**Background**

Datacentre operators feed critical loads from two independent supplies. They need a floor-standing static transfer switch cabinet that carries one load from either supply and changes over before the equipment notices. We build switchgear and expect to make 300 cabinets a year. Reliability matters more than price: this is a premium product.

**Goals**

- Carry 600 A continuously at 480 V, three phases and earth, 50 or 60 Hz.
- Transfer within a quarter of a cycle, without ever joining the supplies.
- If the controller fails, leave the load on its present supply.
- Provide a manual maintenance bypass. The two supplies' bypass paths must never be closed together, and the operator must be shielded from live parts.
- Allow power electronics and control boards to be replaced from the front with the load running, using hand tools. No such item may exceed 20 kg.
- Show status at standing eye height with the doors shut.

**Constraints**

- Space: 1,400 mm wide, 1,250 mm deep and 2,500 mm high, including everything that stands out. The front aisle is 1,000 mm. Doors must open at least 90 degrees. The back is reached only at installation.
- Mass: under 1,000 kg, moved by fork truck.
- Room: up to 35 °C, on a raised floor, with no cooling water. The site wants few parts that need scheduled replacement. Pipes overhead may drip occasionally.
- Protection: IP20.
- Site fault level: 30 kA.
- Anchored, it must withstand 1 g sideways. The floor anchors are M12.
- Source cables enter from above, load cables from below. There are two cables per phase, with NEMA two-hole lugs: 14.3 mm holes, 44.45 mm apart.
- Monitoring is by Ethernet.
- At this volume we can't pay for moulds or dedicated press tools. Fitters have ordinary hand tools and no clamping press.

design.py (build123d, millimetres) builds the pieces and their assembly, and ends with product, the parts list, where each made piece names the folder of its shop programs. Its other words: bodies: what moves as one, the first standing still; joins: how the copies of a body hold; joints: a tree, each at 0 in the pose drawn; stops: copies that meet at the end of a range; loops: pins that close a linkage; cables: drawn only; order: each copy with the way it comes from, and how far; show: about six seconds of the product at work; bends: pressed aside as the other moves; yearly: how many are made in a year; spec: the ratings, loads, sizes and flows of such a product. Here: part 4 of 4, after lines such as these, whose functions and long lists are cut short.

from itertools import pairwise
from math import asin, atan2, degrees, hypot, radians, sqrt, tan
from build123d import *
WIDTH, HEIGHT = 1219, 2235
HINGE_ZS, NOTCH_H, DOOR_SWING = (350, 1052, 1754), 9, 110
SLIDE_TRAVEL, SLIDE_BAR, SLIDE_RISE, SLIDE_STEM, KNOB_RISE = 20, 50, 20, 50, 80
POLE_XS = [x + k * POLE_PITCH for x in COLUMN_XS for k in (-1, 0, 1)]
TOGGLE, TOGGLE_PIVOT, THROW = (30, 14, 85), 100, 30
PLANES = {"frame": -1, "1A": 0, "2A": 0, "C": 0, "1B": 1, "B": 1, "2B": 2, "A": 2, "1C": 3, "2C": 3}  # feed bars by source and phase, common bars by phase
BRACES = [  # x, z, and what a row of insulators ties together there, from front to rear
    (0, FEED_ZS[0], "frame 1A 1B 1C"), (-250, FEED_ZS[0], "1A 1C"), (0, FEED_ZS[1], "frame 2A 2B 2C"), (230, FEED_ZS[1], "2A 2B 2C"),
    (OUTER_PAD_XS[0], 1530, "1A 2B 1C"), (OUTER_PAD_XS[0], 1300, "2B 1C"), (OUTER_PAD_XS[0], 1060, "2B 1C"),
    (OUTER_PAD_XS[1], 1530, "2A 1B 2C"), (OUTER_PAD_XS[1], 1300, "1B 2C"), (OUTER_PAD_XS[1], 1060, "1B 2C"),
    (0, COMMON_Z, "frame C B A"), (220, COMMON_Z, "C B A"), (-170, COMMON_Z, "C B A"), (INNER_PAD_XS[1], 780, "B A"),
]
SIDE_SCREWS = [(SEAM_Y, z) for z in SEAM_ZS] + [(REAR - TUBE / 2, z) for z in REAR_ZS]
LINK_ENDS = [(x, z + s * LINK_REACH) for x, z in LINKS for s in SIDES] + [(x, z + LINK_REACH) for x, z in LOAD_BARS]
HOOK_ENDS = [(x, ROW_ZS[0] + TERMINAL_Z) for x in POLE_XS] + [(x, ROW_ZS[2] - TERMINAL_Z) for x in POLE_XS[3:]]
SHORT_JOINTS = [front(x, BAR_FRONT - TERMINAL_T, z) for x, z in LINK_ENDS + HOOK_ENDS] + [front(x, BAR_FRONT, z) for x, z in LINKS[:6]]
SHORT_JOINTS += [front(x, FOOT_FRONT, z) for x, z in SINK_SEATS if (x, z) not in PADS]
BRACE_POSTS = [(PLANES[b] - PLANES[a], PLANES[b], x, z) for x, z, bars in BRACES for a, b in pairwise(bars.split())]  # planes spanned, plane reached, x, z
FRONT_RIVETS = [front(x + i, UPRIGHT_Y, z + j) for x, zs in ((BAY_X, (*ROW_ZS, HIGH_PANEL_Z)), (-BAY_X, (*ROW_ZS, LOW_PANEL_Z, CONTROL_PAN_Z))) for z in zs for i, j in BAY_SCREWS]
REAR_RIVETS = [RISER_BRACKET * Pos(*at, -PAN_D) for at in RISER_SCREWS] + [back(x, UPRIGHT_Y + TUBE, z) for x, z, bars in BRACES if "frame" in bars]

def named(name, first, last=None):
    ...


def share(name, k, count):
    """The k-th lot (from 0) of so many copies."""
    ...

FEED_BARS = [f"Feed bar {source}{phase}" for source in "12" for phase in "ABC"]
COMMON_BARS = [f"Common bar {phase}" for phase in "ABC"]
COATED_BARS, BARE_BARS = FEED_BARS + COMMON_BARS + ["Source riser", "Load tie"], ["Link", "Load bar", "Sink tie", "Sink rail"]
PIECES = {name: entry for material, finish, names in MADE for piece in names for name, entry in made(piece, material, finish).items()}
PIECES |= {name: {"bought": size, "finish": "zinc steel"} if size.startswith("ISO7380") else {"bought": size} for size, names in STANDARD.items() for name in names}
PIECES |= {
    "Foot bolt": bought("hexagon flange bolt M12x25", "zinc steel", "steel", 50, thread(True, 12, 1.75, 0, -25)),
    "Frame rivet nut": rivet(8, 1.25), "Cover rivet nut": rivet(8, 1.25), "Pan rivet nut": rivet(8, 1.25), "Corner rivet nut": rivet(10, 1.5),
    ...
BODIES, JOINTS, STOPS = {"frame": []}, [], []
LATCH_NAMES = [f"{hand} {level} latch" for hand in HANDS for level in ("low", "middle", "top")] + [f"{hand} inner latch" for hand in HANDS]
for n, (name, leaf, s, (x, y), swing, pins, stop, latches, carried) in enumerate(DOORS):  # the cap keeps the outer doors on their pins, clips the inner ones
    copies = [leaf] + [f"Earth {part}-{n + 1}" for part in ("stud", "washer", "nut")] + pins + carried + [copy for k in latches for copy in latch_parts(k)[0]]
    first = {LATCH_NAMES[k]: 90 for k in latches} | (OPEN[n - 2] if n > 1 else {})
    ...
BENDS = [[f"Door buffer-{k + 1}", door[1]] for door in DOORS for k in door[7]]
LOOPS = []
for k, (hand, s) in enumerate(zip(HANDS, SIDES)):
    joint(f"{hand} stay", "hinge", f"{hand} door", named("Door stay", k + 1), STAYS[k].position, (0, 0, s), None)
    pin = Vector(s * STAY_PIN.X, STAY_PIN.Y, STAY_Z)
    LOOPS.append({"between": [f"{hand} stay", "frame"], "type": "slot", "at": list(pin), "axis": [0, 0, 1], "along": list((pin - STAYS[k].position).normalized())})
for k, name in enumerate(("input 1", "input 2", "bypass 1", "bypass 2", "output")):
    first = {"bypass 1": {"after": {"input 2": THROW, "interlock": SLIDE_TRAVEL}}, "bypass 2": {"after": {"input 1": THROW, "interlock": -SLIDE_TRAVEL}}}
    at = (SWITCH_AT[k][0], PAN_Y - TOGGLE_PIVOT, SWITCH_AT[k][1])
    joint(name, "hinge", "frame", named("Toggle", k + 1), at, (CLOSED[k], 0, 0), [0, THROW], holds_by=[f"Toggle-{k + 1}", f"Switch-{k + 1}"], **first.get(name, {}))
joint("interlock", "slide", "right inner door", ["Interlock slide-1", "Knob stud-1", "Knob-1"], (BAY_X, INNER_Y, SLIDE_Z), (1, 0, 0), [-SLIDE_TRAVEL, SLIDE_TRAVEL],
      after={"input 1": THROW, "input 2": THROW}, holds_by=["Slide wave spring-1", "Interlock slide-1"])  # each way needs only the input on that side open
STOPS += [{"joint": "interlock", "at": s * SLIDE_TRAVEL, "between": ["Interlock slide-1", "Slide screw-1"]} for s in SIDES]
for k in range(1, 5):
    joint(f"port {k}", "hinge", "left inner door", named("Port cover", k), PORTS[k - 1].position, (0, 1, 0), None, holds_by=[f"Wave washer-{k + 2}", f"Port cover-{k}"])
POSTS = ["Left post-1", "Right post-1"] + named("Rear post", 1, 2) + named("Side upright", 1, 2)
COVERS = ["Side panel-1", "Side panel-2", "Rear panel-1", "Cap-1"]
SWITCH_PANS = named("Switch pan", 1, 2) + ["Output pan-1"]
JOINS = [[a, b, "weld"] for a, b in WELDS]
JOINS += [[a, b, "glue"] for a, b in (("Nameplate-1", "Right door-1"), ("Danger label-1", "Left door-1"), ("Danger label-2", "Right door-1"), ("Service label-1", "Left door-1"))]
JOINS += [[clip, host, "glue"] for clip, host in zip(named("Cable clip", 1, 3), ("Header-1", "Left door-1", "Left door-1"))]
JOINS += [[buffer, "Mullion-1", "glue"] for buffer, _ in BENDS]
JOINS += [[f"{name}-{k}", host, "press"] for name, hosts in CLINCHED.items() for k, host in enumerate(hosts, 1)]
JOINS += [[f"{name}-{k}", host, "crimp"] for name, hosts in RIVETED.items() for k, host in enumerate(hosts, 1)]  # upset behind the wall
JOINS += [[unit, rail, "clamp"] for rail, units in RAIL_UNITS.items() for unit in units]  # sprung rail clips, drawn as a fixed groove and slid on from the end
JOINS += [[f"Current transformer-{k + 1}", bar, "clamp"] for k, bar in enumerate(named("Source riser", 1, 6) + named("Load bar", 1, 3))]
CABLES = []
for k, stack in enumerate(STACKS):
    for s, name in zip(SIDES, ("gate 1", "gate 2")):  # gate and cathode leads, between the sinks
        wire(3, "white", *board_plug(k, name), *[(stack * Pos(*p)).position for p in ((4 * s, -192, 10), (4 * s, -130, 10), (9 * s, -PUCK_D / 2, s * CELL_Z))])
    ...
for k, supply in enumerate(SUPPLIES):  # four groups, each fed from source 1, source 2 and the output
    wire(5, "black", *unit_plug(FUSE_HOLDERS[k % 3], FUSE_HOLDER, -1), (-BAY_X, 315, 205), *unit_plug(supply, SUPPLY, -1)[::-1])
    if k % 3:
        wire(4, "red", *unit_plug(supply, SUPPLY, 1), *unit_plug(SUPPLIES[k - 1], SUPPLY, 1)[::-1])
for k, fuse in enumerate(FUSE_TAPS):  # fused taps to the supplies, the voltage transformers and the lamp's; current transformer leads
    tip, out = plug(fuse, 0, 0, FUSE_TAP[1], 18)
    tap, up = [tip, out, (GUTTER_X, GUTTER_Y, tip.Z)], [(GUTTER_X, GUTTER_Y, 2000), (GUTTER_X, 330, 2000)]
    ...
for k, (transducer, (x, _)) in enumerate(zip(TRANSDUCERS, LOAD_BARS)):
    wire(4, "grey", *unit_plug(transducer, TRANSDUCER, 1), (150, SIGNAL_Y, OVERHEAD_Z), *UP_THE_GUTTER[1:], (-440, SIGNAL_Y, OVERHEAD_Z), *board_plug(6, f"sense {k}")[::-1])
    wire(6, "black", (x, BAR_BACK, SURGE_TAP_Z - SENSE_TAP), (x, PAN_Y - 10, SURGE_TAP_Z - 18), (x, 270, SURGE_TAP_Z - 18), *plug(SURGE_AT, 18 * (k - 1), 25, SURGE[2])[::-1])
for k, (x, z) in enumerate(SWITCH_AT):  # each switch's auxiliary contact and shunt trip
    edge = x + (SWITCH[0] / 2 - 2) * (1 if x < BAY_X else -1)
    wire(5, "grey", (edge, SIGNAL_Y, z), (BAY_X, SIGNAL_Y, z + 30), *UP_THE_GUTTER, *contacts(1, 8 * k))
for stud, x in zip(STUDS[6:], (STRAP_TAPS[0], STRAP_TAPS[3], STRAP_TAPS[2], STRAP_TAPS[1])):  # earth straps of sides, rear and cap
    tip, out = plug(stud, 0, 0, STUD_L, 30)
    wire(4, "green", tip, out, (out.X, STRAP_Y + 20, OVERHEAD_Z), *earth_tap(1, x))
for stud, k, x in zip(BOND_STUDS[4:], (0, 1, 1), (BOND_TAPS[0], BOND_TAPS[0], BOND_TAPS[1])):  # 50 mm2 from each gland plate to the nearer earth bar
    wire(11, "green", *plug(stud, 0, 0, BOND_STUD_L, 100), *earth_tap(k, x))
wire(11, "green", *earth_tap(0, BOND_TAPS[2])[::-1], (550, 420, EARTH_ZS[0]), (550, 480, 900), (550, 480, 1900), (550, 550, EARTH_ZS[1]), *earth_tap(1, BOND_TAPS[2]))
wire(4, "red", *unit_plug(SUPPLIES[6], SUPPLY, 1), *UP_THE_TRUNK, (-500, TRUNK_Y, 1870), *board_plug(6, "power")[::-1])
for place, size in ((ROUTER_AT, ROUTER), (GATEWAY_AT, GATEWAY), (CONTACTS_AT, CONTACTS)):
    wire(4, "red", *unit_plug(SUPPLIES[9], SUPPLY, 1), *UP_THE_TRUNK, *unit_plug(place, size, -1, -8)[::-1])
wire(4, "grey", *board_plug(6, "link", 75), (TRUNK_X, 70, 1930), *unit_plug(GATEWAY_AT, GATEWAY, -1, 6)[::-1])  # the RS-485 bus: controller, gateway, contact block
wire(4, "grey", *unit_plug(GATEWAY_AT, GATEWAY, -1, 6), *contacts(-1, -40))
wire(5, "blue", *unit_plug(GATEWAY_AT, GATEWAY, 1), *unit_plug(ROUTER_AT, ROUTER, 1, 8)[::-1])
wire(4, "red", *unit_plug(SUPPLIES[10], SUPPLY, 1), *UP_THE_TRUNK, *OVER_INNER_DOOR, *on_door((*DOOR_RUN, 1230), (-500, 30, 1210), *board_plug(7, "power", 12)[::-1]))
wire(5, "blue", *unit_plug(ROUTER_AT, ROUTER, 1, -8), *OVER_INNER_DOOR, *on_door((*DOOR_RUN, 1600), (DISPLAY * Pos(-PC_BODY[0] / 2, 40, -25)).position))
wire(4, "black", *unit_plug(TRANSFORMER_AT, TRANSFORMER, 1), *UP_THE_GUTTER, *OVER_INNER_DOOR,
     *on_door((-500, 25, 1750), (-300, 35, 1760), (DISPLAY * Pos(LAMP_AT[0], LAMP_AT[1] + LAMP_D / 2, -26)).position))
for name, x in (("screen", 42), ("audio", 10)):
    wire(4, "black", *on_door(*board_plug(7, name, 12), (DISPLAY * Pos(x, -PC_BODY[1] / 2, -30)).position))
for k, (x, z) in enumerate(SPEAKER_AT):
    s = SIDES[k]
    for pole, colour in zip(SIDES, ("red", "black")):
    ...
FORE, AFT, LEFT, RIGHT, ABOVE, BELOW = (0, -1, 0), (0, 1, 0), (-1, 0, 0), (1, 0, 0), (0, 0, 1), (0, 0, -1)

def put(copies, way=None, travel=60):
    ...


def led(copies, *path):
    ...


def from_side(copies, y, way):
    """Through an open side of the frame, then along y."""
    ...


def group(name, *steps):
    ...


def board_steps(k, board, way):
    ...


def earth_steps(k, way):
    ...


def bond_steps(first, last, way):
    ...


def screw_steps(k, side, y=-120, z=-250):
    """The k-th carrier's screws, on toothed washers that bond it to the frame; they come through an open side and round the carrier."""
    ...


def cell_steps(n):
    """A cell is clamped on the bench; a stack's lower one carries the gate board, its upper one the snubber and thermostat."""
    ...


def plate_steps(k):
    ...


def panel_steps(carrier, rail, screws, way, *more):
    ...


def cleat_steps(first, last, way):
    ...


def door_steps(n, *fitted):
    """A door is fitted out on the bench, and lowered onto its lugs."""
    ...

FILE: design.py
def plane_steps(k):
    """The insulators before a plane of bars, then its bars, then their screws at the switches and at the last of a row of insulators."""
    posts = [f"{name}-{n}" for span, name, first in ((1, "Insulator", 10), (2, "Middle insulator", 1), (3, "Long insulator", 1))
             for n, post in enumerate([post for post in BRACE_POSTS if post[0] == span], first) if post[1] == k]
    bars = {n: f"{bar}-1" for n, bar in enumerate(FEED_BARS + COMMON_BARS, 1) if PLANES[bar.split()[-1]] == k}
    ends = [f"Insulator screw-{n}" for n, brace in enumerate(BRACES, 10) if PLANES[brace[2].split()[-1]] == k]
    return [put(posts, AFT), led(list(bars.values()), (0, 200, 0), (10, 0, 0), (0, 600, 0)),
            put([f"Bus screw-{len(LINK_ENDS) + n}" for n in bars], FORE, 500)] + [put(ends, AFT)] * bool(ends)


def frame_rivet_steps():
    lots = {}
    for k, nut in enumerate(FRONT_RIVETS + REAR_RIVETS, 1):
        lots.setdefault((-40 if k <= len(FRONT_RIVETS) else 40, LEFT if nut.position.X < 0 else RIGHT), []).append(f"Frame rivet nut-{k}")
    return [from_side(copies, *way) for way, copies in lots.items()]


BAR_SCREWS = len(LINK_ENDS + HOOK_ENDS + POLE_XS)
ORDER = [
    put(named("Skid", 1, 3)), put("Base rail-1", FORE), put("Base rail-2", AFT), put(named("Bearer", 1, 3), ABOVE),
    group("sill", put("Sill-1"), put(named("Small clinch nut", 1, 4), BELOW)), put("@sill", ABOVE),
    group("mullion", put("Mullion-1"), put(named("Small clinch nut", 13, 16), AFT)), put("@mullion", ABOVE),
    put(POSTS + ["Centre upright-1"] + named("Stay pin", 1, 2) + named("Threshold", 1, 2), ABOVE), put(named("Top rail", 1, 2) + ["Centre rail-1"], ABOVE), put(named("Header", 1, 2), ABOVE),
    put(named("Door lug", 1, 6), FORE), put(named("Inner lug", 1, 4), AFT), put(named("Bond stud", 1, 2), FORE), put(named("Bond stud", 3, 4), AFT), *earth_steps(5, AFT), *earth_steps(6, AFT),
    *frame_rivet_steps(), *[put(share(f"{name} rivet nut", k, 4), way) for name, ways in (("Cover", (FORE, AFT)), ("Corner", (LEFT, RIGHT))) for k, way in enumerate(ways)],

    put(named("Nut plate", 1, 6), BELOW, 100),
    *[put(share(name, k, count), way) for k, way in enumerate((FORE, AFT)) for name, count in (("Nut plate screw", 6), ("Foot", 3), ("Foot bolt", 6), ("Fork cover", 2), ("Cover screw", 4))],
    *[group(f"gland {k + 1}", put(f"Gland plate-{k + 1}"), put(f"Gland stud-{k + 1}", way), *bond_steps(k + 5, k + 5, way)) for k, way in enumerate((ABOVE, BELOW, BELOW))],
    put("@gland 1", ABOVE), put(named("Gland screw", 1, 4), ABOVE), put(named("Door sensor", 1, 2) + named("Door buffer", 1, 8), FORE), put(named("Sensor screw", 1, 4), FORE),
    put(SWITCH_PANS, RIGHT, 650), *[step for k in range(3) for step in screw_steps(k, RIGHT)], put(named("Pan rivet nut", 1, 3), FORE, 300), put(named("Pan rivet nut", 10, 15), LEFT),
    *[step for k in range(3) for step in plate_steps(k)], from_side(named("Laminate washer", 7, 18), -100, LEFT), from_side(named("Plate screw", 1, 12), -100, LEFT),
    *panel_steps("Control panel-1", "DIN rail-1", (1, 3), LEFT, put(named("Guard post", 1, 4), FORE), put(named("Fuse guard", 1, 2), FORE), put(named("Guard screw", 1, 4), FORE)), *screw_steps(5, LEFT, -200, 50), *panel_steps("Control panel-2", "DIN rail-2", (4, 6), RIGHT), *screw_steps(6, RIGHT, -200, -50),
    *panel_steps("Control pan-1", "Short DIN rail-1", (7, 8), LEFT, put(named("Standoff", 1, 4), AFT), *board_steps(6, "Control board-1", FORE)), *screw_steps(3, LEFT),
    put(named("Insulator", 1, 3), FORE, 300), group("load bars", put(named("Load bar", 1, 3)), put(named("Current transformer", 7, 9), BELOW, 400)),
    put("@load bars", FORE, 300), put(named("Insulator screw", 1, 3), FORE, 300),
    *[step for k in range(5) for step in (put([f"Switch-{k + 1}", f"Toggle-{k + 1}"], FORE, 300), put(share("Switch screw", k, 4), AFT))],
    put(named("Link", 1, 9), AFT), put(named("Bus screw", 1, len(LINK_ENDS)), FORE, 500),
    *[step for k in (1, 2, 3) for step in (put([f"Spacer-{k}", f"Spacer-{k + 3}"], AFT), put(f"Load tie-{k}", AFT), put([f"Load tie screw-{k}", f"Load tie screw-{k + 3}"], FORE, 500))],
    *[step for k in range(4) for step in plane_steps(k)], *cleat_steps(1, 3, BELOW),
    group("sensed risers", put(named("Source riser", 1, 6)), put(named("Current transformer", 1, 6), ABOVE, 500)),
    group("risers", put("Riser bracket-1"), put(named("Pan rivet nut", 4, 9), FORE), put(named("Insulator", 4, 9), FORE), put("@sensed risers", FORE),
          put(named("Insulator screw", 4, 9), FORE), *cleat_steps(4, 7, BELOW), *cleat_steps(8, 9, AFT)),
    led("@risers", (0, 100, 0), (-50, 0, 0), (0, 700, 0)), *screw_steps(4, RIGHT, 100, 120), put(named("Bus screw", BAR_SCREWS - 5, BAR_SCREWS) + named("Tap fuse", 1, 9), FORE, 500),
    group("low earth", put("Earth bar-1"), put("Surge suppressor-1", FORE), put(named("Suppressor screw", 1, 2), FORE)), from_side("@low earth", -25, RIGHT),
    *[from_side(named(f"Bond {part}", 1, 2), -100, RIGHT) for part in ("washer", "nut")],
    from_side("Earth bar-2", 25, RIGHT), *bond_steps(3, 4, AFT),
    put("Barrier-1", ABOVE, 2100), put(named("Laminate washer", 1, 6), LEFT), put(named("Barrier screw", 1, 6), LEFT),
    *[step for n in range(12) for step in cell_steps(n)], put(named("Bus screw", BAR_SCREWS + 1, len(SHORT_JOINTS)) + named("Common screw", 1, 9), FORE, 500),
    *door_steps(2, put("Window-1", AFT), put(named("Window screw", 1, 8) + named("Port cover", 1, 4), FORE), put(named("Wave washer", 3, 6), FORE),
                put(named("Port screw", 1, 4), FORE), put(named("Window washer", 1, 12), AFT), put(named("Window nut", 1, 12), AFT)),
    group("slide", put("Interlock slide-1"), put("Knob stud-1", AFT), put("Knob-1", FORE)),
    *door_steps(3, put(named("Clinch nut", 1, 3), AFT), put(named("Slide washer", 1, 3), FORE), put("@slide", FORE),
                put(named("Slide wave spring", 1, 3), FORE), put(named("Slide screw", 1, 3), FORE)),
    group("bracket", put("Door bracket-1"), put(named("Standoff", 5, 8), FORE)),

    *door_steps(0, put("@bracket", AFT), put(["Bezel-1", "Danger label-1", "Service label-1"], FORE), put(["Touchscreen-1"] + named("Speaker", 1, 2) + named("Cable clip", 2, 3), AFT),
                put(named("Bezel screw", 1, 8), AFT), put("Output lamp-1", FORE), put("Lamp nut-1", AFT), *board_steps(7, "Door board-1", AFT)),
    *door_steps(1, put(["Nameplate-1", "Danger label-2"], FORE)), from_side("Cable clip-1", 40, LEFT),
    *[step for k, (way, inward) in enumerate(((LEFT, RIGHT), (RIGHT, LEFT))) for step in (
        group(f"side {k + 1}", put(COVERS[k]), *earth_steps(7 + k, inward)), put(f"@side {k + 1}", way),
        put(share("Side screw", k, len(SIDE_SCREWS)) + share("Corner screw", k, 4), way))],
    group("rear", put("Rear panel-1"), *earth_steps(9, FORE)), put("@rear", AFT), put(named("Rear screw", 1, 12), AFT),
    group("cap", put("Cap-1"), put(named("Small clinch nut", 5, 12), BELOW), *earth_steps(10, BELOW), put(named("Tray post", 1, 4), BELOW), put(named("Tray screw", 1, 4), ABOVE),
          put("Drip tray-1", BELOW), put(named("Tray screw", 5, 8), BELOW)), put("@cap", ABOVE, 150),
    put(named("Cap screw", 1, 6), ABOVE), put(named("Gland gasket", 1, 2), ABOVE), put("@gland 2", ABOVE), put("@gland 3", ABOVE), put(named("Gland screw", 5, 12), ABOVE),
]

LIVE = dict.fromkeys(FEED_BARS + COMMON_BARS, 1) | {"Source riser": 6, "Link": 9, "Load bar": 3, "Load tie": 3, "Sink tie": 3, "Sink rail": 6, "Spacer": 6, "Heat sink": 24, "Spring bar": 12, "Yoke": 12}

product = {
    "name": "Static transfer switch cabinet",
    "yearly": 300,
    "pieces": PIECES,
    "bodies": BODIES,
    "joins": JOINS,
    "joints": JOINTS,
    "stops": STOPS,
    "loops": LOOPS,
    "bends": BENDS,
    "cables": CABLES,
    "order": ORDER,
    "spec": {  # cooled by convection, without fans: in at the foot of the doors, out at the cap and the top of the rear panel
        "size": [WIDTH, None, HEIGHT], "grams": 814700, "volts": 480, "watts": 2800, "ip": 20,
        "mates": [[bar, "two-hole cable lug, 1 3/4 inch"] for bar in ("Source riser-1", "Load bar-1", "Earth bar-1")] + [["Foot-1", "floor anchor 12"]],
        "air": {"in": [0, -1, 0], "watts": 2800, "rise": 20},  # rear panel and sill have inlets too
        "amps": {f"{bar}-1": 600 for bar in COATED_BARS + BARE_BARS},
        "live": {copy: 480 for name, count in LIVE.items() for copy in named(name, 1, count)},
    },
    "show": [
        {"light": True, "seconds": 0.5},
        {"move": {name: 90 for name in LATCH_NAMES[:6]}, "seconds": 0.7},
        {"move": {"left door": DOOR_SWING, "right door": DOOR_SWING}, "seconds": 1.5},
        {"move": {"input 2": THROW, "port 3": 180}, "seconds": 0.5},
        {"move": {"interlock": SLIDE_TRAVEL}, "seconds": 0.4},
        {"move": {"bypass 1": THROW, "port 3": 0}, "seconds": 0.5},
        {"move": {"output": THROW, "input 1": THROW, "left inner latch": 90}, "seconds": 0.5},
        {"move": {"left inner door": 90}, "seconds": 1.4},
    ],
}
